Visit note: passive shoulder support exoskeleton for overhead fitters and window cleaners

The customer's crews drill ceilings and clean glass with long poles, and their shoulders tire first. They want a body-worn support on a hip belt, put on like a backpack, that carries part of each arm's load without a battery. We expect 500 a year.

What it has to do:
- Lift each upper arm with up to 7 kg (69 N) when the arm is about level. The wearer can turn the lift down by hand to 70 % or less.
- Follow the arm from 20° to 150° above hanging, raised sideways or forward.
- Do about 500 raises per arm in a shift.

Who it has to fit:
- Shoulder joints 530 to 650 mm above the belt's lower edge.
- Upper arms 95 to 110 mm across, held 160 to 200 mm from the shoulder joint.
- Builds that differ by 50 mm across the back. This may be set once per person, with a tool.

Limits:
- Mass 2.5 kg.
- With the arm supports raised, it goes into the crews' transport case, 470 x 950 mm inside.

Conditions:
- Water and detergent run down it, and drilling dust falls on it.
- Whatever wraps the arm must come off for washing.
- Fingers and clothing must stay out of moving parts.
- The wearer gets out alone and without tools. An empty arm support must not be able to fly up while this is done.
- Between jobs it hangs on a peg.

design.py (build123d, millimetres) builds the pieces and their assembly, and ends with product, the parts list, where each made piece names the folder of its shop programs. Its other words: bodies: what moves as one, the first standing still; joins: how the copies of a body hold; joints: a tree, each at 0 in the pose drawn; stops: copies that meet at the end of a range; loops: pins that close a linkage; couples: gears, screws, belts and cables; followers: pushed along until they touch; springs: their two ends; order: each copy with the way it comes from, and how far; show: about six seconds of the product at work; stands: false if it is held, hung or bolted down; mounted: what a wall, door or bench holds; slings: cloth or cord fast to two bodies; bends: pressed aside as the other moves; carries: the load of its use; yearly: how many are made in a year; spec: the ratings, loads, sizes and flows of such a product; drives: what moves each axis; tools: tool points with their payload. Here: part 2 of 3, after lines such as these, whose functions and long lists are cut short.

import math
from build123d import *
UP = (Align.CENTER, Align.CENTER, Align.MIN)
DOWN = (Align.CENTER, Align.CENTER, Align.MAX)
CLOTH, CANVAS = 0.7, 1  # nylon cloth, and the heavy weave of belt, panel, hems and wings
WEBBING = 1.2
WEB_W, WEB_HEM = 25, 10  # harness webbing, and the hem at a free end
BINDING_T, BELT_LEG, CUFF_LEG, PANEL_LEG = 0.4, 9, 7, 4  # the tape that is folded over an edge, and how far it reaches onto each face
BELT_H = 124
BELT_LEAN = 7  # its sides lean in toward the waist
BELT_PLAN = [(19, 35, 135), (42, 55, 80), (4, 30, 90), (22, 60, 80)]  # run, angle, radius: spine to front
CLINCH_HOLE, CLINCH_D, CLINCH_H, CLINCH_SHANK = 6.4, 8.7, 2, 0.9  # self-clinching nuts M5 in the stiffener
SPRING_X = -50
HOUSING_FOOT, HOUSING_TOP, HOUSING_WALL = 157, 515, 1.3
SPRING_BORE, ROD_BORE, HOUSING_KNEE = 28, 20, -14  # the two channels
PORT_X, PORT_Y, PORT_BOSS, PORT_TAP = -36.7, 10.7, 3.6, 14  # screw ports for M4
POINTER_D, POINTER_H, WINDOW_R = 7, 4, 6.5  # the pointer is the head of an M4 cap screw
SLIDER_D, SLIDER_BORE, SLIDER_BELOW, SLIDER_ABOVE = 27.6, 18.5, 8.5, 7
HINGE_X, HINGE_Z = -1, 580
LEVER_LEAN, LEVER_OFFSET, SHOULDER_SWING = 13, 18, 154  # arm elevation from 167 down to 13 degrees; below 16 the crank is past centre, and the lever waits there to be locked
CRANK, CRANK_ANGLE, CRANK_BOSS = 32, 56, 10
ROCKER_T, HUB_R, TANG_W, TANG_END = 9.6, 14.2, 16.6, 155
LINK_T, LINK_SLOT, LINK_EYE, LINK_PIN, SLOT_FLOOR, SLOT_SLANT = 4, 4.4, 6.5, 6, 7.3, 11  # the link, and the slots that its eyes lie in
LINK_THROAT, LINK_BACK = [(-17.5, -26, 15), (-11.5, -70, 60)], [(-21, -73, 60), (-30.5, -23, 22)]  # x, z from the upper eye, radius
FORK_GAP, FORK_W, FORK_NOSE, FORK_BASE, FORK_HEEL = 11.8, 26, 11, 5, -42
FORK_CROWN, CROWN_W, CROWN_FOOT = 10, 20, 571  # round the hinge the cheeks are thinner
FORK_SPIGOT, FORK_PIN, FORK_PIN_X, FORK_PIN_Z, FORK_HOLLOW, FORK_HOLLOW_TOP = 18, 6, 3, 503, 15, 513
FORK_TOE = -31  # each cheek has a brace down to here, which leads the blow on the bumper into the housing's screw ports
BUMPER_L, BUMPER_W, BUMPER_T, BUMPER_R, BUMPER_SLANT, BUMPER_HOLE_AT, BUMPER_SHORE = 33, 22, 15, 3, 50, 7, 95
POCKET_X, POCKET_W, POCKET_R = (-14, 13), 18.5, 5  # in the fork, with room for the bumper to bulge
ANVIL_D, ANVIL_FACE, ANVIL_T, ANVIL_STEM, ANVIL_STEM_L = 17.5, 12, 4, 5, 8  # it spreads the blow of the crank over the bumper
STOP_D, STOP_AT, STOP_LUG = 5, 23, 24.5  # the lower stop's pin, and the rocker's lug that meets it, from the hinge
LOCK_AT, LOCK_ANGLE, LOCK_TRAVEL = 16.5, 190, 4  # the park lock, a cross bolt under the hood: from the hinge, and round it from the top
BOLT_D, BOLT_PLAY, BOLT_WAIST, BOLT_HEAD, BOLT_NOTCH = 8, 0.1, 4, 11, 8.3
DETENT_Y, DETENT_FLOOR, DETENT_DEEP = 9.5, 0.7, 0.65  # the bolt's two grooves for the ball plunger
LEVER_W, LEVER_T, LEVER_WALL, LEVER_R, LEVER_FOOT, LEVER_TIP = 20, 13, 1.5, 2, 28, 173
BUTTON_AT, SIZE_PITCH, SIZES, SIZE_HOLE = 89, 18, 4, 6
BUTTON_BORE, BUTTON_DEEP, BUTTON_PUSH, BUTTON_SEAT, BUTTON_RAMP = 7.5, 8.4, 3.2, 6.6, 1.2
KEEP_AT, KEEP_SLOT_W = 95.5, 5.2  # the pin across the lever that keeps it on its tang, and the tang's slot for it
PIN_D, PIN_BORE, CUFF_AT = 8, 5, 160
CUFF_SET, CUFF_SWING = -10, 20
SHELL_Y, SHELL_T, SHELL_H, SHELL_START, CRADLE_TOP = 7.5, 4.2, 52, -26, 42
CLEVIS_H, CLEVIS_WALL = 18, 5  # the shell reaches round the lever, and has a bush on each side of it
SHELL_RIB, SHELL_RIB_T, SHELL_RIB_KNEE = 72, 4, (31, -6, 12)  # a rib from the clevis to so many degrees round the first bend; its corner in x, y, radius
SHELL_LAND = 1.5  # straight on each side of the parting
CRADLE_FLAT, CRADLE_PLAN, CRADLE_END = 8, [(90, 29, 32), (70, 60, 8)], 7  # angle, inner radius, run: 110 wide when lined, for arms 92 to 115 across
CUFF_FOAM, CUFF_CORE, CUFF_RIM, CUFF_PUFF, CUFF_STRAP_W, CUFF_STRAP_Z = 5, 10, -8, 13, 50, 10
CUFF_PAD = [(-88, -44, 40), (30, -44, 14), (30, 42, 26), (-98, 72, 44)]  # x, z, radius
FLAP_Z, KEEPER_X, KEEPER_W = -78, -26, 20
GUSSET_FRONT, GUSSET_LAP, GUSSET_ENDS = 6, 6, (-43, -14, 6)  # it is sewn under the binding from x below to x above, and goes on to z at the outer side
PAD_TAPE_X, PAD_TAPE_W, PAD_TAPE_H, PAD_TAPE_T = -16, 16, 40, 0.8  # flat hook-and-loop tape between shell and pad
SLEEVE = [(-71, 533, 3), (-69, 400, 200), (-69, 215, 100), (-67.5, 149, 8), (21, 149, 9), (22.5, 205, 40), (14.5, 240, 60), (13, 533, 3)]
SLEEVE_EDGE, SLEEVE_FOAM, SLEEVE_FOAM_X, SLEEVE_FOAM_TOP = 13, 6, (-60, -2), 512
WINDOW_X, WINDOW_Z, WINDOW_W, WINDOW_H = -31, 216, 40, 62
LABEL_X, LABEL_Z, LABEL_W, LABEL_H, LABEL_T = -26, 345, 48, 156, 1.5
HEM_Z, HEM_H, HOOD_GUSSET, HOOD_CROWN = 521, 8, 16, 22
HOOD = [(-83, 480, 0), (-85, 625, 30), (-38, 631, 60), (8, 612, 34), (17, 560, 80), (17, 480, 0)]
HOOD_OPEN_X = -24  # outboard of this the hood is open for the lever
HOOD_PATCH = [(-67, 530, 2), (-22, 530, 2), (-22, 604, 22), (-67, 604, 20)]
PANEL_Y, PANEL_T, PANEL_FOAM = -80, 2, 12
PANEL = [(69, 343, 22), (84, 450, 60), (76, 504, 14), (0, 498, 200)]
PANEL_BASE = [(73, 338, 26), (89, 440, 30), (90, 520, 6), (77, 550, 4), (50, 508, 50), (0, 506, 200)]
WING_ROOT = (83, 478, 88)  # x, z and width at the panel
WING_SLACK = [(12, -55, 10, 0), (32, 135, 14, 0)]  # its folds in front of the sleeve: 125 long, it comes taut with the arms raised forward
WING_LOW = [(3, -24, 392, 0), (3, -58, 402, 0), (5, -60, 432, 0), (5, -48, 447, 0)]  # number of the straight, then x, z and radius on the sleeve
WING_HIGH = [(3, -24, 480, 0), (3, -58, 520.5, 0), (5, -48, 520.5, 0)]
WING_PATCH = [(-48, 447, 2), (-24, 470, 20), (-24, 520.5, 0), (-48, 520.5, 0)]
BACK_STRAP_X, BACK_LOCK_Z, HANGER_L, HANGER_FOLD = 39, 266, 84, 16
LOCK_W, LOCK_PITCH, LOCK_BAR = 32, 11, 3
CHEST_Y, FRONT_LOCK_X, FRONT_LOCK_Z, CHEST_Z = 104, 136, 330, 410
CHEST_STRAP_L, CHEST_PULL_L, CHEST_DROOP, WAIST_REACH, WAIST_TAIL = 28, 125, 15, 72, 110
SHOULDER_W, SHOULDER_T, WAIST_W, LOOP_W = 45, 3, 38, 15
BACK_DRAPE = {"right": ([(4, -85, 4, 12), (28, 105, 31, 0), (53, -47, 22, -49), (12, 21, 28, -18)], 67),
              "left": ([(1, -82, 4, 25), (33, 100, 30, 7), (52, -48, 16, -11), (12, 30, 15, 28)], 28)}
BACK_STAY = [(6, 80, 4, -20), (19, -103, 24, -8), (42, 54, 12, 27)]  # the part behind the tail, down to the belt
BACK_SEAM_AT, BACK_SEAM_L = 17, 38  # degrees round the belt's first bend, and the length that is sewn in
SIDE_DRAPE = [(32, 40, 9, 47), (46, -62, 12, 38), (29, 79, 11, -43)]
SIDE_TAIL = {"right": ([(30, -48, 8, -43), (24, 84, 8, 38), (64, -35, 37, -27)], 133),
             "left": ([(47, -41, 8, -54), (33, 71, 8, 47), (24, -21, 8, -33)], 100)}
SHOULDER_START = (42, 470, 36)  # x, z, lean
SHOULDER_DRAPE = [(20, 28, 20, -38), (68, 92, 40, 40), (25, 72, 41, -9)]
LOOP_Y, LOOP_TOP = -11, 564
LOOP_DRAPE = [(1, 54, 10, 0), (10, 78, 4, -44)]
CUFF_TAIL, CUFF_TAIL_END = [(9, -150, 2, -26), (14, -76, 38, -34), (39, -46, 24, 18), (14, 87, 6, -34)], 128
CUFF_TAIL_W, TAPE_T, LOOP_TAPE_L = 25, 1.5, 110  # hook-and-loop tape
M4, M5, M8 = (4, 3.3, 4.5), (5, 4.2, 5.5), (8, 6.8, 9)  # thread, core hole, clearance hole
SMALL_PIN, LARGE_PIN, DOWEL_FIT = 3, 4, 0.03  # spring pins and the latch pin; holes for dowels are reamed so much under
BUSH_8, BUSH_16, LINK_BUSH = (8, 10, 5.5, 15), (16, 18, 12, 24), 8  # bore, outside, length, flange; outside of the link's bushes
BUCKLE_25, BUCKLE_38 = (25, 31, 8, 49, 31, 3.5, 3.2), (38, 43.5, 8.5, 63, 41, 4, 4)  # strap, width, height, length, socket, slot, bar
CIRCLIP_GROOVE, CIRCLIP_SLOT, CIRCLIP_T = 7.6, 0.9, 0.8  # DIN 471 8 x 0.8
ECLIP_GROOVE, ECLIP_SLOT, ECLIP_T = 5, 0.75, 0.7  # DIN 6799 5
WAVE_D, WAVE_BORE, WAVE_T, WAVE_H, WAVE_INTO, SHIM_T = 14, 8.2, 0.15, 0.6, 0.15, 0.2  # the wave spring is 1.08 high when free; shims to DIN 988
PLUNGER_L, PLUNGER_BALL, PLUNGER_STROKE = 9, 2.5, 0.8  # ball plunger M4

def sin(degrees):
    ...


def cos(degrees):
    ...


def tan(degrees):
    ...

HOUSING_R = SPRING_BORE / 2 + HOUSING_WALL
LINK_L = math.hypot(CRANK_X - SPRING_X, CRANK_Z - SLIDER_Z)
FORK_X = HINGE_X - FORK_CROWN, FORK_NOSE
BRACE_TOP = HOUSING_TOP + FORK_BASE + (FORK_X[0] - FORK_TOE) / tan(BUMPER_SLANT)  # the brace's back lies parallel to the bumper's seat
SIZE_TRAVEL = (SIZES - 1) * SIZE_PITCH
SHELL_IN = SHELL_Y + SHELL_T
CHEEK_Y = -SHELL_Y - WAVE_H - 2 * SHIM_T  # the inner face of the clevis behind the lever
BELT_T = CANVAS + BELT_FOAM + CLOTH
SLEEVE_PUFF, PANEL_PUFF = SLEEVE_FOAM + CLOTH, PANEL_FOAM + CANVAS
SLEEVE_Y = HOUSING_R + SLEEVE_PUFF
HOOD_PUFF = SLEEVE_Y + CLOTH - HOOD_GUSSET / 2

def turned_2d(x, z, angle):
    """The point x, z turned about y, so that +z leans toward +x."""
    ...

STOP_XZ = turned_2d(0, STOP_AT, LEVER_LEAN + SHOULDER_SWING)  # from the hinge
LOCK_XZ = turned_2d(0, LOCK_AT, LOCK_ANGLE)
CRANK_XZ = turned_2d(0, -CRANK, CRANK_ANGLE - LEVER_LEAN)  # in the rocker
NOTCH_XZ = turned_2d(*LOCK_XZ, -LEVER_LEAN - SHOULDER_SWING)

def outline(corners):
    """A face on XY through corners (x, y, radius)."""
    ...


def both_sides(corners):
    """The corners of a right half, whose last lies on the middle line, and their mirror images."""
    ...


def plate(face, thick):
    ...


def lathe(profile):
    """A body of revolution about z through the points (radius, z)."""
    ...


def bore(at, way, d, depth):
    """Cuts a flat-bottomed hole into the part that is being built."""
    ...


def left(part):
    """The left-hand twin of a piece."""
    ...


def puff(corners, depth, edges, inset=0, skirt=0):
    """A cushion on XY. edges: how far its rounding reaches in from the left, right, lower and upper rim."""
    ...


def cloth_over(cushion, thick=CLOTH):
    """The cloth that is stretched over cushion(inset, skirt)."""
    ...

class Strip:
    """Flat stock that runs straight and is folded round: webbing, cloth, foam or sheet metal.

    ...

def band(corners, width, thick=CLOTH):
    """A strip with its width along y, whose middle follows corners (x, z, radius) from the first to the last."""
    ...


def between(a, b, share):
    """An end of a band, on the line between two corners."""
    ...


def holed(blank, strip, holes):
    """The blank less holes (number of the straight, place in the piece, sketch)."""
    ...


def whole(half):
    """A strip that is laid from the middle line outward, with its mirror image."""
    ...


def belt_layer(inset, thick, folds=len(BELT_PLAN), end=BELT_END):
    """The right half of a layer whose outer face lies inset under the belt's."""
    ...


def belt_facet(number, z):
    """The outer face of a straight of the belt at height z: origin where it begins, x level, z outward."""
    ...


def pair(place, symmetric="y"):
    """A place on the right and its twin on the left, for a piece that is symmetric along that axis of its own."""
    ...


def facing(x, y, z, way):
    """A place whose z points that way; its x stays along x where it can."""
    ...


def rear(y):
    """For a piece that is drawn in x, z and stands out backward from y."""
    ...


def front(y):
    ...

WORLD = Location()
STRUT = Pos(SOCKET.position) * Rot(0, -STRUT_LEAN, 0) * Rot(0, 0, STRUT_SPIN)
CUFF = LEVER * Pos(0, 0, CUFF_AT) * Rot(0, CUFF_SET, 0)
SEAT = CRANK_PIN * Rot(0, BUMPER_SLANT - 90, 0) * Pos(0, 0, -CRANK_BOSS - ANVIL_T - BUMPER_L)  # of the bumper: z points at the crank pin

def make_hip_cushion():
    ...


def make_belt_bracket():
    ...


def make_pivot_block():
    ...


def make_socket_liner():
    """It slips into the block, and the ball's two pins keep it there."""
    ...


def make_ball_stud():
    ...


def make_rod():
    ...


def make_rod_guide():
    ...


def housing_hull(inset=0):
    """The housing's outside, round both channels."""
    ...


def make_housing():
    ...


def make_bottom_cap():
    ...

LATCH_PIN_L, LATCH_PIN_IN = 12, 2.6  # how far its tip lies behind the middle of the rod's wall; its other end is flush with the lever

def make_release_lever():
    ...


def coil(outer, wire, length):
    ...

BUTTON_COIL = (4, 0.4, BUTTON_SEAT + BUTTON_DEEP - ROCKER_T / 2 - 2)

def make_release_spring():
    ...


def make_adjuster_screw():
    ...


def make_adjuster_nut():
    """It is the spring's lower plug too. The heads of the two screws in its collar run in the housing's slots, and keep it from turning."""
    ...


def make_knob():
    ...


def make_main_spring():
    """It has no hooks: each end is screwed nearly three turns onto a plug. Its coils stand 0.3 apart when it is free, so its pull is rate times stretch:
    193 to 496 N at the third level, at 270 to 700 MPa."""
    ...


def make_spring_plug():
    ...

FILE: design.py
def slider_profile():
    r, b = SLIDER_D / 2, SLIDER_BORE / 2
    return [(b, -SLIDER_BELOW), (r - 0.8, -SLIDER_BELOW), (r, 0.8 - SLIDER_BELOW), (r, SLIDER_ABOVE - 0.8), (r - 0.8, SLIDER_ABOVE), (b, SLIDER_ABOVE)]


def make_slider():
    """It takes the link's side thrust. The housing's bore keeps its pin from working out."""
    with BuildPart() as slider:
        add(lathe(slider_profile()))
        bore((0, -SLIDER_D, 0), (0, 1, 0), LINK_PIN, 2 * SLIDER_D)
    return slider.part


def link_blank(eye=LINK_BUSH):
    """From the crank pin down. It is hooked round the rocker's hub and the bumper, so that the crank can pass its dead centre."""
    (x0, z0), (x1, z1) = turned_2d(LINK_EYE, 0, 45), turned_2d(LINK_EYE, 0, -14)  # where the edges leave the eyes
    with BuildSketch() as blank:
        add(outline([(x0, z0, 0), *LINK_THROAT, (x1, z1 - LINK_L, 0), (-x1, -z1 - LINK_L, 0), *LINK_BACK, (-x0, -z0, 0)]))
        with Locations((0, 0), (0, -LINK_L)):
            Circle(LINK_EYE)
            Circle(eye / 2, mode=Mode.SUBTRACT)
    return blank.face()


def make_link():
    return plate(link_blank(), LINK_T)


# ---------------------------------------------------------------- shoulder hinge


def fork_profile():
    """A cheek of the fork, in x, z."""
    foot, top = HOUSING_TOP + FORK_BASE, HINGE_Z + FORK_CROWN
    return outline([(FORK_TOE, foot, 0), (FORK_X[1], foot, 0), (FORK_X[1], top, FORK_CROWN - 1), (FORK_X[0], top, FORK_CROWN - 1), (FORK_X[0], BRACE_TOP, 0)])


def fork_plan():
    with BuildSketch() as plan:
        add(housing_hull())
        with Locations((FORK_HEEL, 0)):
            Rectangle(40, 40, align=(Align.MAX, Align.CENTER), mode=Mode.SUBTRACT)
    return plan.sketch


FORK_SEAT, FORK_PILOT = STRUT.inverse() * SEAT, ROD_BORE - 0.3
STOP_PINS = [tuple((FORK_SEAT * Pos(0, 0, BUMPER_HOLE_AT)).position)[::2], (HINGE_X + STOP_XZ[0], HINGE_Z + STOP_XZ[1])]  # through the bumper, and the lower stop
BOLT_X, BOLT_Z = HINGE_X + LOCK_XZ[0], HINGE_Z + LOCK_XZ[1]
FORK_BORES = [(HINGE_X, HINGE_Z, PIN_D), (BOLT_X, BOLT_Z, BOLT_D)]
FORK_HOLES = [(FORK_PIN_X, FORK_PIN_Z, FORK_PIN), *[(x, z, STOP_D) for x, z in STOP_PINS]]


def fork_pocket():
    """On the bumper's seat."""
    (x0, x1), y = POCKET_X, POCKET_W / 2
    return outline([(x0, -y, POCKET_R), (x1, -y, POCKET_R), (x1, y, POCKET_R), (x0, y, POCKET_R)])


def make_fork():
    """One slanting slot is the gap for the rocker and the way for the link, and widens to a pocket for the bumper.
    Each cheek is tapped for the lock's ball plunger, so that one fork serves both sides."""
    foot = HOUSING_TOP - FORK_SPIGOT
    with BuildPart() as fork:
        extrude(Pos(0, 0, HOUSING_TOP) * fork_plan(), amount=FORK_BASE, dir=(0, 0, 1))
        extrude(Plane.XZ * fork_profile(), amount=FORK_W / 2, both=True)
        with Locations((0, 0, CROWN_FOOT)), GridLocations(0, CROWN_W + FORK_W, 1, 2):
            Box(4 * FORK_CROWN, FORK_W, 4 * FORK_CROWN, align=UP, mode=Mode.SUBTRACT)
        r = FORK_PILOT / 2
        add(lathe([(0, foot), (r - 0.8, foot), (r, foot + 0.8), (r, HOUSING_TOP), (0, HOUSING_TOP)]))
        bore((0, 0, foot), (0, 0, 1), FORK_HOLLOW, FORK_HOLLOW_TOP - foot)
        with Locations(FORK_SEAT):
            Box(120, FORK_GAP, 60, align=UP, mode=Mode.SUBTRACT)
        extrude(FORK_SEAT * fork_pocket(), amount=60, mode=Mode.SUBTRACT)
        for x, z, d in FORK_BORES + FORK_HOLES:
            bore((x, -FORK_W, z), (0, 1, 0), d, 2 * FORK_W)
        for y in (-DETENT_Y, DETENT_Y):
            bore((BOLT_X, y, BOLT_Z), (1, 0, 0), M4[0], FORK_NOSE - BOLT_X)
        for y in (-PORT_Y, PORT_Y):
            bore((PORT_X, y, HOUSING_TOP), (0, 0, 1), M4[2], FORK_BASE)
    return fork.part


def rocker_profile():
    """Tang, hub, crank and the lug for the lower stop, in x, z from the hinge. The hub's rim keeps the lock's bolt out until its notch comes round."""
    inner, outer, lug = -LEVER_OFFSET - TANG_W / 2, -LEVER_OFFSET + TANG_W / 2, -STOP_D / 2
    back, flank = CRANK_XZ[0] - CRANK_BOSS, [turned_2d(2, -r, CRANK_ANGLE - LEVER_LEAN) for r in (CRANK, 0, CRANK - CRANK_BOSS, HUB_R)]
    with BuildSketch() as rocker:
        add(outline([(lug, 0, 0), (lug, STOP_LUG, 1), (outer, STOP_LUG, 3.2), (outer, TANG_END - 3, 3), (outer - 1, TANG_END, 1), (inner + 1, TANG_END, 1),
                     (inner, TANG_END - 3, 3), (inner, LEVER_FOOT - 1, 0), (back, LEVER_FOOT - 16, 10), (back, CRANK_XZ[1], 0), (*flank[0], 0), (*flank[1], 0)]))
        Circle(HUB_R)
        with Locations(CRANK_XZ):
            Circle(CRANK_BOSS)
        fillet([rocker.vertices().sort_by_distance((*corner, 0))[0] for corner in (*flank[2:], (lug, HUB_R))], 3.2)
        with Locations(NOTCH_XZ):
            Circle(BOLT_NOTCH / 2, mode=Mode.SUBTRACT)
    return rocker.sketch


CRANK_SLOT = Pos(CRANK_XZ[0], 0, CRANK_XZ[1]) * Rot(0, -SLOT_SLANT, 0) * Pos(0, 0, SLOT_FLOOR)  # the floor of the slot for the link
ROCKER_BORES = [(0, 0, BUSH_8[1]), (*CRANK_XZ, LINK_PIN)]
WEB_HOLE = (-LEVER_OFFSET, -2, 15)  # x, z, diameter; for lightness
TANG_POCKET = (45, 70, 10, 7.6)  # middle, length, width, depth; for lightness
KEEP_SLOT = (KEEP_AT + SIZE_TRAVEL / 2, SIZE_TRAVEL + SMALL_PIN + 0.4, KEEP_SLOT_W)  # middle, length, width


def make_rocker_right():
    with BuildPart() as rocker:
        extrude(Plane.XZ * rocker_profile(), amount=ROCKER_T / 2, both=True)
        with Locations(CRANK_SLOT):
            Box(2 * (CRANK + HUB_R), LINK_SLOT, 3 * CRANK_BOSS, align=DOWN, mode=Mode.SUBTRACT)
        for x, z, d in (*ROCKER_BORES, WEB_HOLE):
            bore((x, -ROCKER_T, z), (0, 1, 0), d, 2 * ROCKER_T)
        with BuildSketch(Plane.XZ.offset(-ROCKER_T / 2)):
            with Locations((-LEVER_OFFSET, TANG_POCKET[0])):
                SlotOverall(*TANG_POCKET[1:3], rotation=90)
        extrude(amount=TANG_POCKET[3], mode=Mode.SUBTRACT)
        bore((-LEVER_OFFSET, -ROCKER_T / 2, BUTTON_AT), (0, 1, 0), BUTTON_BORE, BUTTON_DEEP)
        with BuildSketch(Plane.YZ.offset(-LEVER_OFFSET)):
            with Locations((0, KEEP_SLOT[0])):
                SlotOverall(*KEEP_SLOT[1:], rotation=90)
        extrude(amount=TANG_W, both=True, mode=Mode.SUBTRACT)
    return rocker.part


def make_rocker_left():
    return left(make_rocker_right())


def pin_profile(d, grip, head, groove, slot, hollow=0):
    """A headed pin with a groove for its ring; the head bears at z = 0."""
    r, end = d / 2 - 0.02, -grip - slot - 1.5
    return [(hollow / 2, end), (r - 0.5, end), (r, end + 0.5), (r, -grip - slot), (groove / 2, -grip - slot), (groove / 2, -grip), (r, -grip), (r, 0),
            (head / 2, 0), (head / 2, 1.2), (head / 2 - 0.3, 1.5), (hollow / 2, 1.5)]


HINGE_PIN = (PIN_D, CROWN_W + 0.1, 12, CIRCLIP_GROOVE, CIRCLIP_SLOT, PIN_BORE)
CRANK_PIN_SIZES = (LINK_PIN, ROCKER_T + 0.1, 9, ECLIP_GROOVE, ECLIP_SLOT)
CUFF_PIN_Y = LEVER_T / 2 + BUSH_8[2]  # its head bears on the end of the front bush
CUFF_PIN = (PIN_D, CUFF_PIN_Y - CHEEK_Y + BUSH_8[2] - 1 + 0.1, 14, CIRCLIP_GROOVE, CIRCLIP_SLOT, PIN_BORE)


def make_hinge_pin():
    return lathe(pin_profile(*HINGE_PIN))


def make_crank_pin():
    return lathe(pin_profile(*CRANK_PIN_SIZES))


def make_cuff_pin():
    return lathe(pin_profile(*CUFF_PIN))


BOLT_CLIP, BOLT_COLLAR = -FORK_W / 2, FORK_W / 2 + LOCK_TRAVEL  # along the bolt when it is open, from the middle of the fork forward
DETENTS = DETENT_Y, DETENT_Y + LOCK_TRAVEL
BALL_SEAT = (BOLT_D - BOLT_PLAY) / 2 - DETENT_DEEP - DETENT_FLOOR / 2 + PLUNGER_BALL / 2 / sin(45)  # from the bolt's axis to the middle of a ball in a groove
PLUNGER_NOSE = BOLT_D / 2 + 0.05
BALL_IN = BALL_SEAT - PLUNGER_BALL / 2 + PLUNGER_STROKE - PLUNGER_NOSE  # how far a groove still presses the ball in


def bolt_profile():
    """From its rear end: the groove for its clip, the waist that lets the hub pass, the land that enters the notch, and the head."""
    r, waist, head, half = (BOLT_D - BOLT_PLAY) / 2, BOLT_WAIST / 2, BOLT_HEAD / 2, ROCKER_T / 2 + 0.5
    clip, tip, floor = BOLT_CLIP - ECLIP_SLOT, BOLT_CLIP - 3, DETENT_FLOOR / 2
    grooves = [(r - down, z + along) for z in DETENTS for down, along in ((0, -floor - DETENT_DEEP), (DETENT_DEEP, -floor), (DETENT_DEEP, floor), (0, floor + DETENT_DEEP))]
    return [(0, tip), (r - 0.5, tip), (r, tip + 0.5), (r, clip), (ECLIP_GROOVE / 2, clip), (ECLIP_GROOVE / 2, BOLT_CLIP), (r, BOLT_CLIP),
            (r, -half), (waist, -half), (waist, half), (r - 0.3, half), (r, half + 0.3), *grooves,
            (r, BOLT_COLLAR), (head, BOLT_COLLAR), (head, BOLT_COLLAR + 1.5), (head - 0.5, BOLT_COLLAR + 2), (0, BOLT_COLLAR + 2)]


def make_lock_bolt():
    """It is pressed through the hood's cloth: from the front to lock the parked lever, from behind to free it."""
    return lathe(bolt_profile())


BUMPER_SOCKET = ANVIL_STEM - 0.3, ANVIL_STEM_L + 1  # diameter, depth


def make_bumper():
    """Polyurethane of 95 Shore A. It takes the 21 J of a lever that is let go empty in 10 mm, with 4 kN; the crank has room for 12."""
    with BuildPart() as bumper:
        with BuildSketch():
            RectangleRounded(BUMPER_W, BUMPER_T, BUMPER_R)
        extrude(amount=BUMPER_L)
        bore((0, -BUMPER_T, BUMPER_HOLE_AT), (0, 1, 0), STOP_D, 2 * BUMPER_T)
        bore((0, 0, BUMPER_L), (0, 0, -1), *BUMPER_SOCKET)
    return bumper.part


def anvil_profile():
    stem, rim, face = ANVIL_STEM / 2, ANVIL_D / 2, ANVIL_FACE / 2
    return [(0, -ANVIL_STEM_L), (stem - 0.5, -ANVIL_STEM_L), (stem, 0.5 - ANVIL_STEM_L), (stem, 0), (rim, 0), (rim, ANVIL_T - rim + face), (face, ANVIL_T), (0, ANVIL_T)]


def make_anvil():
    return lathe(anvil_profile())


SIZE_HOLES = [BUTTON_AT - k * SIZE_PITCH for k in range(SIZES)]


def make_lever():
    """A closed tube, since the arm's overhang twists it."""
    with BuildPart() as lever:
        with BuildSketch(Plane.XY.offset(LEVER_FOOT)):
            RectangleRounded(LEVER_W, LEVER_T, LEVER_R)
            RectangleRounded(LEVER_W - 2 * LEVER_WALL, LEVER_T - 2 * LEVER_WALL, LEVER_R - LEVER_WALL, mode=Mode.SUBTRACT)
        extrude(amount=LEVER_TIP - LEVER_FOOT)
        for z in SIZE_HOLES:
            bore((0, -LEVER_T, z), (0, 1, 0), SIZE_HOLE, 2 * LEVER_T)
        bore((0, -LEVER_T, CUFF_AT), (0, 1, 0), PIN_D, 2 * LEVER_T)
        bore((-LEVER_W, 0, KEEP_AT), (1, 0, 0), SMALL_PIN, 2 * LEVER_W)
    return lever.part


def button_profile():
    """From the lever's middle plane outward: the flange stops on the lever's wall, the foot on the floor of its bore."""
    foot = ROCKER_T / 2 - BUTTON_DEEP + BUTTON_PUSH
    wall, top, r, f = LEVER_T / 2 - LEVER_WALL, LEVER_T / 2 + 1.2, SIZE_HOLE / 2 - 0.1, BUTTON_BORE / 2 - 0.08
    return [(2.2, foot), (f, foot), (f, wall), (r, wall), (r, top - BUTTON_RAMP), (r - BUTTON_RAMP, top), (0, top), (0, BUTTON_SEAT - 2), (2.2, BUTTON_SEAT - 2)]


def make_button():
    return lathe(button_profile())


def make_button_spring():
    return coil(*BUTTON_COIL)


# ---------------------------------------------------------------- cuff


def cradle_section(grow, cut_back):
    """The shell across the arm; grow thickens it for draft."""
    with BuildSketch() as section:
        with BuildLine():
            ends = []
            for y in (SHELL_IN + grow, SHELL_Y - grow):
                edge = first = Line((SHELL_START + cut_back, y), (CRADLE_FLAT, y))
                for k, (angle, radius, run) in enumerate(CRADLE_PLAN):
                    edge = JernArc(edge @ 1, edge % 1, radius + SHELL_IN - y, angle)
                    edge = Line(edge @ 1, edge @ 1 + (edge % 1) * (run - k * cut_back))
                ends.append((first @ 0, edge @ 1))
            for a, b in zip(*ends):
                Line(a, b)
        make_face()
    return section.sketch


def clevis_section(z):
    """The tube round the lever's tip, at a height over the pivot. Its side walls open out, and are the stops of the swivel."""
    crest, draft = LEVER_W / 2 / cos(CUFF_SWING) + 0.05, z * tan(0.7)
    side, back = crest + CLEVIS_WALL - draft, CHEEK_Y - SHELL_T + draft
    with BuildSketch(Plane.XY.offset(z)) as section:
        add(outline([(side, SHELL_IN - 1, 0), (side, back, 2), (-side, back, 2), (-side, SHELL_IN - 1, 0)]))
        with Locations((0, CHEEK_Y - draft)):
            Rectangle(2 * (crest + z * tan(CUFF_SWING)), 2 * SHELL_IN - CHEEK_Y, align=(Align.CENTER, Align.MIN), mode=Mode.SUBTRACT)
    return section.sketch


def shell_rib():
    """It carries the overhang of the arm from the cradle's bend into the clevis."""
    radius = CRADLE_PLAN[0][1]

    def bend(angle, depth):
        return CRADLE_FLAT + (radius + depth) * sin(angle), SHELL_IN + radius - (radius + depth) * cos(angle), 0

    wall = LEVER_W / 2 + CLEVIS_WALL - 1
    return outline([(wall, CHEEK_Y - SHELL_T + 1, 0), SHELL_RIB_KNEE, *[bend(SHELL_RIB * share, SHELL_T / 2) for share in (1, 0.8, 0.6, 0.4, 0.2)], (wall, SHELL_IN - 1, 0)])


def cuff_shell_moulding():
    with BuildPart() as shell:
        loft([cradle_section(0, 0), Pos(0, 0, SHELL_LAND) * cradle_section(0, 0), Pos(0, 0, SHELL_H / 2) * cradle_section(-0.35, 4)], ruled=True)
        loft([clevis_section(0), clevis_section(CLEVIS_H / 2)], ruled=True)
        extrude(shell_rib(), amount=SHELL_RIB_T / 2)
        mirror(about=Plane.XY)
    return shell.part


def make_cuff_shell():
    with BuildPart() as shell:
        add(cuff_shell_moulding())
        bore((0, CHEEK_Y - SHELL_T, 0), (0, 1, 0), BUSH_8[1], SHELL_IN - CHEEK_Y + SHELL_T)
    return shell.part


def cradle_layer(start, inset, thick, width=0, z=0):
    """A layer from x = start round the cradle, whose outer face lies inset inside the shell's inner face."""
    strip = Strip((start, SHELL_IN + inset + thick / 2, z), (1, 0, 0), (0, -1, 0), width, thick).to(x=CRADLE_FLAT)
    for angle, radius, run in CRADLE_PLAN:
        strip.fold(-angle, radius - inset - thick).run(run)
    return strip.run(CRADLE_END)


def cradle_blank(strip, start):
    """start: the corners of its first end, from the lower edge to the upper. In front it is drawn out toward the shoulder."""
    step = strip.rulings[0][-1][0]
    tail = [(step + 3, CUFF_PAD[0][1], 2), (step + 5, FLAP_Z, 9), (strip.length, FLAP_Z, 14), (strip.length, CRADLE_TOP, 14)]
    return strip.cut_to(outline(start + tail[::-1]))


def pad_rim(x):
    """The point of the outer pad's upper rim at x."""
    return between(CUFF_PAD[3], CUFF_PAD[2], (x - CUFF_PAD[3][0]) / (CUFF_PAD[2][0] - CUFF_PAD[3][0]))


def cuff_pad_strip(inset, thick):
    start = CUFF_PAD[0][0]
    wing = [CUFF_PAD[0], CUFF_PAD[3], (*pad_rim(GUSSET_ENDS[1] + 3)[:2], 10), (CRADLE_FLAT - 4, CRADLE_TOP, 8)]
    return cradle_blank(cradle_layer(start, inset, thick), [(x - start, z, radius) for x, z, radius in wing])


def cuff_foam_strip():
    return cuff_pad_strip(0, CUFF_FOAM)


def cuff_lining_strip():
    return cuff_pad_strip(CUFF_FOAM, CLOTH)


COVER_FROM = 25  # degrees round the first bend


def cuff_cover_strip():
    """With the pad it makes a pocket that slips over the shell. It begins beside the clevis, and is slit for the rib."""
    (angle, radius, run), second = CRADLE_PLAN
    middle, way = radius + SHELL_T + CLOTH / 2, Vector(cos(COVER_FROM), sin(COVER_FROM))
    start = Vector(CRADLE_FLAT + middle * sin(COVER_FROM), SHELL_IN + radius - middle * cos(COVER_FROM))
    strip = Strip(start - way, way, (way.Y, -way.X, 0), 0, CLOTH)
    strip.run(1).fold(COVER_FROM - angle, radius + SHELL_T).run(run).fold(-second[0], second[1] + SHELL_T).run(second[2] + CRADLE_END)
    slit, half = strip.rulings[0][-1][0] + 1, SHELL_RIB_T / 2 + 0.5
    return cradle_blank(strip, [(0, CUFF_PAD[0][1], 0), (0, -half, 0), (slit, -half, 0), (slit, half, 0), (0, half, 0), (0, CRADLE_TOP, 0)])


def make_cuff_foam_right():
    return cuff_foam_strip().solid()


def make_cuff_foam_left():
    return left(make_cuff_foam_right())


def make_cuff_lining_right():
    return cuff_lining_strip().solid()


def make_cuff_lining_left():
    return left(make_cuff_lining_right())


def make_cuff_cover_right():
    with BuildPart() as cover:
        add(cuff_cover_strip().solid())
        with Locations((0, SHELL_IN + CRADLE_PLAN[0][1] + 1, 0)):
            Box(100, 100, SHELL_RIB_T + 1, align=(Align.MIN, Align.MAX, Align.CENTER), mode=Mode.SUBTRACT)
    return cover.part


def make_cuff_cover_left():
    return left(make_cuff_cover_right())


def make_cuff_binding_right():
    """One tape goes round the whole pad, and ties lining and foam to the cover. Where there is no cover, it lies over the gusset instead."""
    strip = cuff_foam_strip()
    blank, lining, cover = strip.flat(), -CUFF_FOAM / 2 - CLOTH, CUFF_FOAM / 2 + SHELL_T + CLOTH
    rim, field = (offset(blank, by).face() for by in (BINDING_T, -CUFF_LEG))
    (low, high, _), start, back = GUSSET_ENDS, CUFF_PAD[0][0], strip.flats[0].offset(CUFF_FOAM / 2)
    lap = (rim - blank) & outline([(-20, -60, 0), (low - start, -60, 0), (low - start, 0, 0), (high - start, 0, 0), (high - start, 90, 0), (-20, 90, 0)])
    uncovered = blank & outline([(-20, -60, 0), (20 - start, -60, 0), (20 - start, 90, 0), (-20, 90, 0)])
    outside, layers, open_faces = (strip.solid(face, (lining - over, cover + over)) for face, over in ((rim, BINDING_T), (blank, 0), (field, 1)))
    with BuildPart() as binding:
        add(outside)
        add([open_faces, layers], mode=Mode.SUBTRACT)
        extrude(back * uncovered.face(), amount=2 * SHELL_T, dir=back.z_dir, mode=Mode.SUBTRACT)
        extrude(back * lap.face(), amount=SHELL_IN - GUSSET_FRONT + GUSSET_LAP, dir=back.z_dir)
    return binding.part


def make_cuff_binding_left():
    return left(make_cuff_binding_right())

def make_pad_tape():
    """Either half of the hook-and-loop patch that keeps the pad on the shell. Opened, it lets all the cuff's cloth slip off for washing."""
    with BuildPart() as tape:
        Box(PAD_TAPE_W, PAD_TAPE_H, PAD_TAPE_T, align=UP)
    return tape.part


def cuff_cushion(inset, skirt):
    return puff(CUFF_PAD, CUFF_PUFF, (30, CUFF_PUFF, 22, CUFF_PUFF), inset, skirt)


def make_cuff_face_right():
    return cloth_over(cuff_cushion)


def make_cuff_face_left():
    return left(make_cuff_face_right())


def shrunk(corners, by):
    """The face of a foam core that lies so far inside a rim."""
    return offset(outline(corners), -by, mode=Mode.PRIVATE).face()


def cuff_core_blank():
    """It is notched for the clevis."""
    with BuildSketch() as core:
        add(shrunk(CUFF_PAD, 14))
        RectangleRounded(LEVER_W + 2 * CLEVIS_WALL + 12, CLEVIS_H + 6, 3, mode=Mode.SUBTRACT)
    return core.face()


def make_cuff_core():
    return plate(cuff_core_blank(), CUFF_CORE)


def moved_in(corners, by):
    """The corners of a convex outline whose sides lie so much further in."""
    moved = []
    for k, (x, y, radius) in enumerate(corners):
        a, b = ((Vector(*corners[other][:2]) - Vector(x, y)).normalized() for other in (k - 1, (k + 1) % len(corners)))
        shift = (a + b) * (by / a.cross(b).length)
        moved.append((x + shift.X, y + shift.Y, radius - by))
    return moved


def cuff_gusset_strip():
    (a, _, c, d), (low, _, side) = moved_in(CUFF_PAD, CLOTH / 2), GUSSET_ENDS
    return band([(low, a[1], 0), a, d, c, (c[0], side, 0)], GUSSET_FRONT - CUFF_RIM)


def make_cuff_gusset():
    return cuff_gusset_strip().solid()


CUFF_CREST = CUFF_RIM - CUFF_PUFF


def cradle_band(over, thick, z=0):
    """A band that lies so far outside the shell, from the far lip to where the first bend begins."""
    (_, first, side), (angle, second, run) = CRADLE_PLAN
    strip = Strip((CRADLE_FLAT + first + SHELL_T + over + thick / 2, SHELL_IN + first, z), (0, 1, 0), (-1, 0, 0), CUFF_STRAP_W, thick)
    return strip.run(side).fold(angle, second + SHELL_T + over).run(run).back()


def cuff_strap_strip():
    """From the cradle's far lip round its outside, and under the keeper. Its tail, 305 long, goes over the arm and back onto its own root;
    open, it hangs round the lever and down in front of the hood."""
    strip = cradle_band(CLOTH, WEBBING, CUFF_STRAP_Z).fold(12, CRADLE_PLAN[0][1] + SHELL_T + CLOTH)
    strip.onto((0, CUFF_CREST - WEBBING / 2, 0), (0, 1, 0), CUFF_PUFF).to(x=KEEPER_X - KEEPER_W / 2 - 2)
    strip.drape(CUFF_TAIL).run(CUFF_TAIL_END)
    (wide, skew, _), *_, (narrow, _, _) = strip.rulings[1 - len(CUFF_TAIL)]  # it tapers in the tail's second fold
    edges = [[(0, w, 0), (wide - 1 + w * tan(skew), w, 0), (narrow + 1 + tip * tan(skew), tip, 0), (strip.length, tip, 3)]
             for w, tip in ((side * CUFF_STRAP_W / 2, side * CUFF_TAIL_W / 2) for side in (-1, 1))]
    return strip.cut_to(outline(edges[0] + edges[1][::-1]))


def make_cuff_strap_right():
    return cuff_strap_strip().solid()


def make_cuff_strap_left():
    return left(make_cuff_strap_right())


def make_cuff_tab():
    """The hook side of the closure: it covers the strap's root, on the outside of the cradle."""
    return cradle_band(CLOTH + WEBBING, TAPE_T).solid()


def make_loop_tape():
    """The loop side, on the inner face of the strap's end."""
    with BuildPart() as tape:
        Box(LOOP_TAPE_L, CUFF_TAIL_W, TAPE_T, align=(Align.MAX, Align.CENTER, Align.MIN))
    return tape.part


def loop_tape_place():
    strip = cuff_strap_strip()
    return CUFF * strip.plane().location * Pos(strip.length - 3, 0, WEBBING / 2)


def keeper_strip():
    """In y, z: over the top of the pad, and down across the strap."""
    top = pad_rim(KEEPER_X - KEEPER_W / 2)[1] + BINDING_T + CANVAS / 2
    y, low = CUFF_CREST - WEBBING - CANVAS / 2, CUFF_STRAP_Z - CUFF_STRAP_W / 2
    return band([(SHELL_IN, top, 0), (y, top, CUFF_PUFF), (y, low - 2, 5), (y + WEBBING, low - 7, 5), (y + WEBBING, low - 12, 0)], KEEPER_W, CANVAS)


def make_keeper():
    return keeper_strip().solid()


# ---------------------------------------------------------------- sleeve and hood


def window_sketch(grow):
    return Pos(WINDOW_X, WINDOW_Z) * RectangleRounded(WINDOW_W + 2 * grow, WINDOW_H + 2 * grow, 4 + grow, mode=Mode.PRIVATE)


def sleeve_cushion(inset, skirt):
    return puff(SLEEVE, SLEEVE_PUFF, (SLEEVE_EDGE, SLEEVE_EDGE, SLEEVE_EDGE, 2), inset, skirt)


def window_cushion(inset, skirt):
    window = window_sketch(inset)
    with BuildPart() as cushion:
        add(sleeve_cushion(inset, skirt))
        extrude(window, amount=20, both=True, mode=Mode.SUBTRACT)
        fillet(cushion.faces().filter_by(GeomType.PLANE).sort_by(Axis.Z)[-1].inner_wires()[0].edges(), 2.5 - inset)
    return cushion.part


def make_sleeve_face_right():
    return cloth_over(window_cushion)


def make_sleeve_face_left():
    return left(make_sleeve_face_right())


def make_sleeve_back_left():
    return cloth_over(sleeve_cushion)


def make_sleeve_back_right():
    return left(make_sleeve_back_left())


def sleeve_foam_blank():
    (x0, x1), z0, z1 = SLEEVE_FOAM_X, SLEEVE[3][1] + 9, SLEEVE_FOAM_TOP
    return (outline([(x0, z0, 5), (x1, z0, 5), (x1, z1, 5), (x0, z1, 5)]) - window_sketch(CLOTH + 2)).face()


def make_sleeve_foam():
    return plate(sleeve_foam_blank(), SLEEVE_FOAM)


def sleeve_gusset_strip():
    strip, foot = band(SLEEVE, 2 * HOUSING_R), SLEEVE[3][1]
    return strip.cut_to(holed(strip.flat(), strip, [(3, (x, 0, foot), Circle(8.75)) for x in (SPRING_X, 0)]))


def make_sleeve_gusset():
    return sleeve_gusset_strip().solid()


def make_label_patch():
    with BuildPart() as label:
        with BuildSketch():
            RectangleRounded(LABEL_W, LABEL_H, 2)
        extrude(amount=LABEL_T)
        with BuildSketch(Plane.XY.offset(LABEL_T)):  # the groove that the seam runs in
            RectangleRounded(LABEL_W - 4, LABEL_H - 4, 1.5)
            RectangleRounded(LABEL_W - 7, LABEL_H - 7, 0.5, mode=Mode.SUBTRACT)
        extrude(amount=-0.5, mode=Mode.SUBTRACT)
    return label.part


def hood_cushion(inset, skirt):
    return puff(HOOD, HOOD_PUFF, (HOOD_PUFF, HOOD_PUFF, inset, HOOD_CROWN), inset, skirt)


def make_hood_half():
    with BuildPart() as hood:
        add(cloth_over(hood_cushion))
        split(bisect_by=Plane((0, HEM_Z, 0), z_dir=(0, 1, 0)))
    return hood.part


def make_hood_twin():
    return left(make_hood_half())


def hood_gusset_strip():
    start = between(HOOD[0], HOOD[1], (HEM_Z + HEM_H - HOOD[0][1]) / (HOOD[1][1] - HOOD[0][1]))
    return band([start, *HOOD[1:3], between(HOOD[2], HOOD[3], (HOOD_OPEN_X - HOOD[2][0]) / (HOOD[3][0] - HOOD[2][0]))], HOOD_GUSSET)


def make_hood_gusset():
    return hood_gusset_strip().solid()


def hem_strip():
    """In x, y: once round the hood's foot."""
    x0, x1, y, r = HOOD[0][0] - 0.6 - CANVAS / 2, HOOD[-1][0] + CANVAS / 2, SLEEVE_Y + CLOTH + CANVAS / 2, HOOD_PUFF + CANVAS / 2
    return band([(x0, 0.2, 0), (x0, y, r), (x1, y, r), (x1, -y, r), (x0, -y, r), (x0, -0.2, 0)], HEM_H, CANVAS)


def make_hood_hem():
    return hem_strip().solid()


def make_hood_patch():
    return plate(outline(HOOD_PATCH), CANVAS)


# ---------------------------------------------------------------- harness


def panel_cushion(inset, skirt):
    return puff(both_sides(PANEL), PANEL_PUFF, (26, 26, 24, 20), inset, skirt)


def make_panel_face():
    return cloth_over(panel_cushion, CANVAS)


def panel_foam_blank():
    return shrunk(both_sides(PANEL), 12)


def make_panel_foam():
    return plate(panel_foam_blank(), PANEL_FOAM)


def make_panel_base():
    return plate(outline(both_sides(PANEL_BASE)), PANEL_T)


def make_panel_binding():
    """A narrow tape round the rim of the panel's base."""
    rim = outline(both_sides(PANEL_BASE))
    outside, field = (offset(rim, by).face() for by in (BINDING_T, -PANEL_LEG))
    with BuildPart() as binding:
        extrude(Pos(0, 0, -BINDING_T) * (outside - field).face(), amount=PANEL_T + 2 * BINDING_T, dir=(0, 0, 1))
        extrude(rim, amount=PANEL_T, dir=(0, 0, 1), mode=Mode.SUBTRACT)
    return binding.part


def wing_strip():
    """An elastic band. It runs free from the panel's rim to a row of bar tacks on the sleeve's front, beside the axis that the strut spins about,
    so that its length hardly changes with the spin. From there it lies round the sleeve's inner flank, and ends at the patch on its back."""
    (x, z, width), y, flank = WING_ROOT, SLEEVE_Y + CLOTH / 2, SLEEVE[0][0] - CLOTH
    strip = Strip((x, PANEL_Y - CLOTH / 2, z), (1, 0, 0), (0, -1, 0), 0, CLOTH).drape(WING_SLACK)
    for place, radius in ((front(y), 3), (facing(flank, 0, 0, (-1, 0, 0)), SLEEVE_PUFF), (rear(-y), SLEEVE_PUFF)):
        face = Plane(STRUT * place)
        strip.onto(face.origin, face.z_dir, radius)
    edges = [[(0, side * width / 2, 0)] for side in (-1, 1)]
    for edge, corners in zip(edges, (WING_LOW, WING_HIGH)):
        for straight, x, z, radius in corners:
            point = strip.flats[straight].to_local_coords(Plane(STRUT).from_local_coords((x, y if straight == 3 else -y, z)))
            edge.append((point.X, point.Y, radius))
    return strip.cut_to(outline(edges[0] + edges[1][::-1]))


def make_wing_right():
    return wing_strip().solid()


def make_wing_left():
    return left(make_wing_right())


def make_wing_patch():
    return plate(outline(WING_PATCH), CANVAS)


def eye_strip(length, width, radius, tail):
    """Webbing that comes down z on the +y side, goes round a bar at the origin, and is sewn to itself."""
    return Strip((0, radius + WEBBING / 2, length), (0, 0, -1), (0, -1, 0), width, WEBBING).run(length).eye(radius, tail)


def pull_strip(length, width, radius, tail):
    """The same with a free tail to pull on."""
    return Strip((0, radius + WEBBING / 2, length), (0, 0, -1), (0, -1, 0), width, WEBBING).run(length).fold(180, radius).run(tail)


LOCK_R = LOCK_BAR / 2 + 0.05
LOCK_OFF = LOCK_R + WEBBING / 2  # from a lock's middle plane to the webbing on either side
PANEL_FRONT = PANEL_Y + PANEL_T
BACK_LOCK = Pos(BACK_STRAP_X, PANEL_FRONT - LOCK_R, BACK_LOCK_Z)
FRONT_LOCK = Pos(FRONT_LOCK_X, CHEST_Y, FRONT_LOCK_Z) * Rot(0, 0, 180)
SHOULDER_Y = CHEST_Y - LOCK_R - WEBBING - SHOULDER_T / 2


def lock_strap_strip():
    return eye_strip(HANGER_L, WEB_W, LOCK_R, HANGER_FOLD)


def make_lock_strap():
    return lock_strap_strip().solid()


def back_seam():
    """The plane of a strap that lies on the belt's lining."""
    (run, _, radius), inset = BELT_PLAN[0], BELT_T + 1.1  # its edges meet the curved lining
    x, _, plane = belt_layer(inset, WEBBING, 0, run).fold(BACK_SEAM_AT, radius - inset - WEBBING, BELT_LEAN).rulings[0][-1]
    return plane.origin + plane.x_dir * x, -plane.z_dir


def back_strap_strip(side):
    """From the inside of the belt up to the panel's lock, round its bar, and down over itself as a tail with a hem."""
    folds, end = BACK_DRAPE[side]
    strip = Strip(BACK_LOCK.position + Vector(0, LOCK_OFF, 0), (0, 0, -1), (0, -1, 0), WEB_W, WEBBING).run(LOCK_PITCH + 8).drape(BACK_STAY)
    strip = strip.onto(*back_seam(), 12).to(z=BELT_H - BACK_SEAM_L).back().fold(180, LOCK_R)
    return strip.run(LOCK_PITCH + 8).drape(folds).run(end - 2 * WEBBING).fold(-180, WEBBING).run(WEB_HEM)


def make_back_strap_right():
    return back_strap_strip("right").solid()


def make_back_strap_left():
    return left(back_strap_strip("left").solid())


def side_strap_strip(side):
    """From the inside of the belt up to the shoulder strap's lock, round its bar, and down as a tail with a hem."""
    seam, (folds, end) = belt_facet(3, BELT_H - 24), SIDE_TAIL[side]
    start = seam.from_local_coords((BELT_PLAN[3][0] / 2, 0, -BELT_T - BINDING_T / 2 - WEBBING / 2))
    strip = Strip(start, seam.z_dir.cross(seam.x_dir) * math.copysign(1, seam.y_dir.Z), seam.z_dir, WEB_W, WEBBING).drape(SIDE_DRAPE)
    strip.onto((0, CHEST_Y - LOCK_OFF, 0), (0, 1, 0), 14).to(z=FRONT_LOCK_Z).fold(180, LOCK_R)
    return strip.drape(folds).run(end - 2 * WEBBING).fold(-180, WEBBING).run(WEB_HEM)


def make_side_strap_right():
    return side_strap_strip("right").solid()


def make_side_strap_left():
    return left(side_strap_strip("left").solid())


def shoulder_strap_strip():
    x, z, lean = SHOULDER_START
    strip = Strip((x, PANEL_FRONT + SHOULDER_T / 2, z), (sin(lean), 0, cos(lean)), (0, 1, 0), SHOULDER_W, SHOULDER_T).drape(SHOULDER_DRAPE)
    strip.onto((0, SHOULDER_Y, 0), (0, -1, 0), 120).to(z=FRONT_LOCK_Z + 42)
    w = SHOULDER_W / 2
    return strip.cut_to(outline([(0, -w, 0), (strip.length, -w, 12), (strip.length, w, 12), (0, w, 0)]))


def make_shoulder_strap_right():
    return shoulder_strap_strip().solid()


def make_shoulder_strap_left():
    return left(make_shoulder_strap_right())


def loop_strip():
    """Half of the hanging loop, from its top down to the panel."""
    strip = Strip((0, PANEL_FRONT + LOOP_Y, LOOP_TOP), (1, 0, 0), (0, 0, -1), LOOP_W, CANVAS).drape(LOOP_DRAPE)
    return strip.onto((0, PANEL_FRONT + CANVAS / 2, 0), (0, 1, 0), 6).to(z=PANEL_BASE[-1][1] - 16)


def make_hanging_loop():
    return whole(loop_strip())


def buckle_bars(strap, wide, high, length, socket, slot, bar):
    """Along x, for a buckle that is centred: where its halves meet, and the taut webbing's eyes at socket and plug."""
    return socket - length / 2, (bar - length) / 2 - 1.1, length / 2 - 1.5 * bar - slot


WAIST_R, CHEST_R = 3.7, 3.3  # of the webbing round a buckle's bar
WAIST_Y = belt_facet(4, BELT_H / 2).origin.Y + WEBBING + WAIST_R
CHEST_BUCKLE_Y = CHEST_Y - LOCK_R + WEBBING + CHEST_R
CHEST_SOCKET = Pos(CHEST_STRAP_L - FRONT_LOCK_X - SHOULDER_W / 2, CHEST_BUCKLE_Y, CHEST_Z)
CHEST_PLUG = Pos(FRONT_LOCK_X + WEB_W / 2, CHEST_BUCKLE_Y, CHEST_Z) * Rot(0, -CHEST_DROOP, 0) * Pos(-CHEST_PULL_L, 0, 0)


def waist_strap_strip():
    return eye_strip(WAIST_REACH + buckle_bars(*BUCKLE_38)[1], WAIST_W, WAIST_R, 16)


def waist_pull_strip():
    """Its tail is folded back on itself."""
    return pull_strip(WAIST_REACH - buckle_bars(*BUCKLE_38)[2], WAIST_W, WAIST_R, WAIST_TAIL).fold(-180, 1.5).run(WAIST_TAIL - 10)


def chest_strap_strip():
    return eye_strip(CHEST_STRAP_L, WEB_W, CHEST_R, 7)


def chest_pull_strip():
    return pull_strip(CHEST_PULL_L, WEB_W, CHEST_R, 45)


def make_waist_strap():
    return waist_strap_strip().solid()


def make_waist_pull_strap():
    return waist_pull_strip().solid()


def make_chest_strap():
    return chest_strap_strip().solid()


def make_chest_pull_strap():
    return chest_pull_strip().solid()


def make_ladder_lock():
    """For 25 mm webbing: origin on the middle bar; the lower bar, with its thumb tab, stands off to -y."""
    with BuildPart() as lock:
        with BuildSketch(Plane.YZ):
            add(outline([(2.5, LOCK_PITCH + 3, 2), (-2.5, LOCK_PITCH + 3, 2), (-3.5, -2, 8), (-7, -LOCK_PITCH - 4, 1.5), (-2, -LOCK_PITCH - 4, 1.5), (2.5, -3, 8)]))
        extrude(amount=LOCK_W / 2, both=True)
        Box(WEB_W + 1, 30, 60, mode=Mode.SUBTRACT)
        with BuildSketch(Plane.YZ):
            with Locations((0, 0), (0, LOCK_PITCH)):
                Circle(LOCK_BAR / 2)
            with Locations((-4.6, -LOCK_PITCH)):
                SlotOverall(7, 2.2, rotation=80)
        extrude(amount=WEB_W / 2 + 1, both=True)
    return lock.part


# ---------------------------------------------------------------- bought parts


def make_bush(bore_d, outside, length, flange):
    """Flanged plain bush, with its bore as pressed in (E10): the flange stands on z = 0."""
    r, o = bore_d / 2 + 0.03, outside / 2
    return lathe([(r, 1 - length), (o - 0.4, 1 - length), (o, 1.8 - length), (o, 0), (flange / 2, 0), (flange / 2, 1), (r + 0.3, 1), (r, 0.7)])


def make_spring_pin(d, length):
    """ISO 8752, from z = 0 down."""
    r, wall = d / 2, d / 5
    with BuildPart() as pin:
        add(lathe([(r - wall, 0), (r - wall / 2, 0), (r, -0.6), (r, 0.6 - length), (r - wall / 2, -length), (r - wall, -length)]))
        with Locations((0, -r, 0)):
            Box(0.12 * d, d, length, align=DOWN, mode=Mode.SUBTRACT)
    return pin.part


def make_dowel(d, length):
    r, c = d / 2, d / 10
    return lathe([(0, 0), (r - c, 0), (r, c), (r, length - c), (r - c, length), (0, length)])


def make_screw(d, length, head, high, key, button=False):
    r, h = d / 2, head / 2
    crown = [(h, 0.15 * high), (0.9 * h, 0.4 * high), (0.7 * h, 0.75 * high), (0.4 * h, high)] if button else [(h, 0.9 * high), (0.9 * h, high)]
    with BuildPart() as screw:
        add(lathe([(0, -length), (0.76 * r, -length), (r, 0.12 * d - length), (r, 0), (h, 0), *crown, (0, high)]))
        with BuildSketch(Plane.XY.offset(high)):
            RegularPolygon(key / 2, 6, major_radius=False)
        extrude(amount=-0.55 * high, mode=Mode.SUBTRACT)
    return screw.part


def make_clinch_nut():
    r = M5[0] / 2
    return lathe([(r, -CLINCH_SHANK), (CLINCH_HOLE / 2, -CLINCH_SHANK), (CLINCH_HOLE / 2, 0), (CLINCH_D / 2, 0), (CLINCH_D / 2, CLINCH_H), (r, CLINCH_H)])


def make_circlip():
    r = CIRCLIP_GROOVE / 2
    with BuildPart() as ring:
        with BuildSketch():
            with Locations((0, 0.3)):
                Circle(r + 1.2)
            with Locations((-2.1, -r - 0.9), (2.1, -r - 0.9)):
                RectangleRounded(2.4, 3.8, 0.6)
            Circle(r, mode=Mode.SUBTRACT)
            Rectangle(1.8, 10, align=(Align.CENTER, Align.MAX), mode=Mode.SUBTRACT)
            with Locations((-2.1, -5.4), (2.1, -5.4)):
                Circle(0.6, mode=Mode.SUBTRACT)
        extrude(amount=CIRCLIP_T)
    return ring.part


def make_wave_washer():
    """Its crests are drawn into the shim that they press on."""
    def edge(d):
        wave = (WAVE_H + WAVE_INTO - WAVE_T) / 2
        return Edge.make_spline([(d / 2 * cos(a), d / 2 * sin(a), wave + wave * cos(3 * a)) for a in range(0, 360, 10)], periodic=True)

    with BuildPart() as washer:
        extrude(Face.make_surface_from_curves(edge(WAVE_BORE), edge(WAVE_D)), amount=WAVE_T, dir=(0, 0, 1))
    return washer.part


def make_shim():
    return coil(WAVE_D, (WAVE_D - PIN_D) / 2 - 0.03, SHIM_T)


def make_e_clip():
    with BuildPart() as clip:
        with BuildSketch():
            Circle(5.5)
            Circle(ECLIP_GROOVE / 2, mode=Mode.SUBTRACT)
            Rectangle(10, 4.1, align=(Align.MIN, Align.CENTER), mode=Mode.SUBTRACT)
        extrude(amount=ECLIP_T)
    return clip.part


def make_plunger_body():
    """Its nose lies on z = 0."""
    r, room = M4[0] / 2, PLUNGER_BALL / 2 + 0.05
    with BuildPart() as body:
        add(lathe([(0, -PLUNGER_L), (r - 0.3, -PLUNGER_L), (r, 0.3 - PLUNGER_L), (r, -0.3), (r - 0.3, 0), (room - 0.06, 0), (room, -0.2), (room, -5.5), (0, -5.5)]))
        with Locations((0, 0, -PLUNGER_L)):
            Box(2 * M4[0], 0.6, 0.7, align=UP, mode=Mode.SUBTRACT)
    return body.part


def make_plunger_ball():
    with BuildPart() as ball:
        with Locations((0, 0, PLUNGER_STROKE - PLUNGER_BALL / 2)):
            Sphere(PLUNGER_BALL / 2)
    return ball.part


def make_buckle_socket(strap, wide, high, length, socket, slot, bar):
    """Side-release buckle: the strap runs along x, the halves meet at x = 0, z = 0 is its middle."""
    deep = socket - 1.6 * bar - slot
    with BuildPart() as part:
        with BuildSketch():
            with Locations((-socket / 2, 0)):
                RectangleRounded(socket, wide, 0.1 * wide)
            with Locations((-0.6 * deep, 0.62 * wide), (-0.6 * deep, -0.62 * wide)):  # bays for the fingers
                Ellipse(0.32 * deep, 0.27 * wide, mode=Mode.SUBTRACT)
        extrude(amount=high / 2, both=True)
        with BuildSketch(Plane.XZ):
            Polygon((0, -high / 2), (0, high / 2), (-0.7 * deep, high / 2), (-socket, 0.2 * high), (-socket, -0.2 * high), (-0.7 * deep, -high / 2), align=None)
        extrude(amount=wide, both=True, mode=Mode.INTERSECT)
        with Locations((-deep / 2, 0, 0)):
            Box(deep, 0.84 * wide, high - 4, mode=Mode.SUBTRACT)
        with Locations((-0.6 * deep, 0, 0)):
            Box(0.64 * deep, wide, high - 4, mode=Mode.SUBTRACT)
        with Locations((bar + slot / 2 - socket, 0, 0)):
            Box(slot, strap + 1, high, mode=Mode.SUBTRACT)
    return part.part


def make_buckle_plug(strap, wide, high, length, socket, slot, bar):
    deep, base, arm = socket - 1.6 * bar - slot, length - socket, 0.42 * wide - 0.2
    prong = [(1, arm - 3), (1, arm), (-0.29 * deep, arm), (-0.29 * deep, wide / 2), (-0.6 * deep, 0.46 * wide), (1 - deep, 0.24 * wide), (1 - deep, 0.17 * wide), (-0.6 * deep, arm - 3)]
    with BuildPart() as part:
        with BuildSketch():
            Polygon(*prong, align=None)
            mirror(about=Plane.XZ)
            with Locations((1 - 0.4 * deep, 0)):
                Rectangle(0.8 * deep, 0.12 * wide)
        extrude(amount=high / 2 - 2.2, both=True)
        with BuildSketch(Plane.XZ):
            Polygon((0.1, high / 2), (0.1, -high / 2), (0.2 * base, -high / 2), (base, -0.2 * high), (base, 0.2 * high), (0.2 * base, high / 2), align=None)
        extrude(amount=wide / 2, both=True)
        fillet(part.edges().group_by(Axis.X)[-1].filter_by(Axis.Z), 0.1 * wide)
        with Locations(*[(base - bar - slot / 2 - k * (bar + slot), 0, 0) for k in (0, 1)]):
            Box(slot, strap + 1, high, mode=Mode.SUBTRACT)
    return part.part


# ---------------------------------------------------------------- the product

SIDES = ("right", "left")
ABOUT_Y = (0, -1, 0)  # for pins that go in from behind


def at(frame, x=0, y=0, z=0, way=(0, 0, 1)):
    """Both places of a piece that stands at x, y, z of a frame on the right side."""
    return pair(frame * facing(x, y, z, way))


def across(side):
    """For a strap that runs from a buckle's bar toward one side, on the wearer's side of it."""
    return Plane((0, 0, 0), (0, 0, side), (side, 0, 0)).location


if __name__ == "__main__":
    bracket, clinch_nut, block, liner = make_belt_bracket(), make_clinch_nut(), make_pivot_block(), make_socket_liner()
    stud, rod, guide, housing, cap, fork = make_ball_stud(), make_rod(), make_rod_guide(), make_housing(), make_bottom_cap(), make_fork()
    release, release_spring, button, button_spring = make_release_lever(), make_release_spring(), make_button(), make_button_spring()
    screw, nut, knob, spring = make_adjuster_screw(), make_adjuster_nut(), make_knob(), make_main_spring()
    spring_plug, slider, link = make_spring_plug(), make_slider(), make_link()
    hinge_pin, crank_pin, cuff_pin, bumper, lever, shell = make_hinge_pin(), make_crank_pin(), make_cuff_pin(), make_bumper(), make_lever(), make_cuff_shell()
    bush, rod_bush, circlip, e_clip, wave, shim = make_bush(*BUSH_8), make_bush(*BUSH_16), make_circlip(), make_e_clip(), make_wave_washer(), make_shim()
    bolt, anvil, plunger, plunger_ball = make_lock_bolt(), make_anvil(), make_plunger_body(), make_plunger_ball()
    crank_bush, m4x16, m4x20 = coil(LINK_BUSH, 0.98, LINK_T), make_screw(4, 16, 7, 4, 3), make_screw(4, 20, 7, 4, 3)
    m4x12, m5x10 = make_screw(4, 12, 7.6, 2.2, 2.5, True), make_screw(5, 10, 9.5, 2.75, 3, True)
    pin_2x20, pin_3x10, pin_3x16, pin_3x20, pin_4x20, pin_5x26, pin_6x26 = (make_spring_pin(*size) for size in ((2, 20), (3, 10), (3, 16), (3, 20), (4, 20), (5, 26), (6, 26)))
    latch_pin, pointer, slider_pin = make_dowel(4, LATCH_PIN_L), make_screw(4, 6, POINTER_D, POINTER_H, 3), make_dowel(LINK_PIN, 26)
    sleeve_foam, sleeve_gusset, label, hood_gusset, hem, patch = make_sleeve_foam(), make_sleeve_gusset(), make_label_patch(), make_hood_gusset(), make_hood_hem(), make_hood_patch()
    cuff_core, cuff_gusset, keeper, hanger, lock = make_cuff_core(), make_cuff_gusset(), make_keeper(), make_lock_strap(), make_ladder_lock()
    hood, hood_twin, cushion, mirrored = make_hood_half(), make_hood_twin(), make_hip_cushion(), pair(WORLD)[1]
    cuff_tab, loop_tape, pad_tape, wing_patch = make_cuff_tab(), make_loop_tape(), make_pad_tape(), make_wing_patch()
    cuff, pad, sleeve_rear, sleeve_front = pair(CUFF), pair(CUFF * rear(CUFF_RIM)), pair(STRUT * rear(-HOUSING_R)), pair(STRUT * front(HOUSING_R))
    hood_rear, hood_front = pair(STRUT * rear(-HOOD_GUSSET / 2)), pair(STRUT * front(HOOD_GUSSET / 2))
    waist, chest = buckle_bars(*BUCKLE_38), buckle_bars(*BUCKLE_25)
    waist_buckle = facing(waist[0], WAIST_Y, BELT_H / 2, (0, 1, 0))
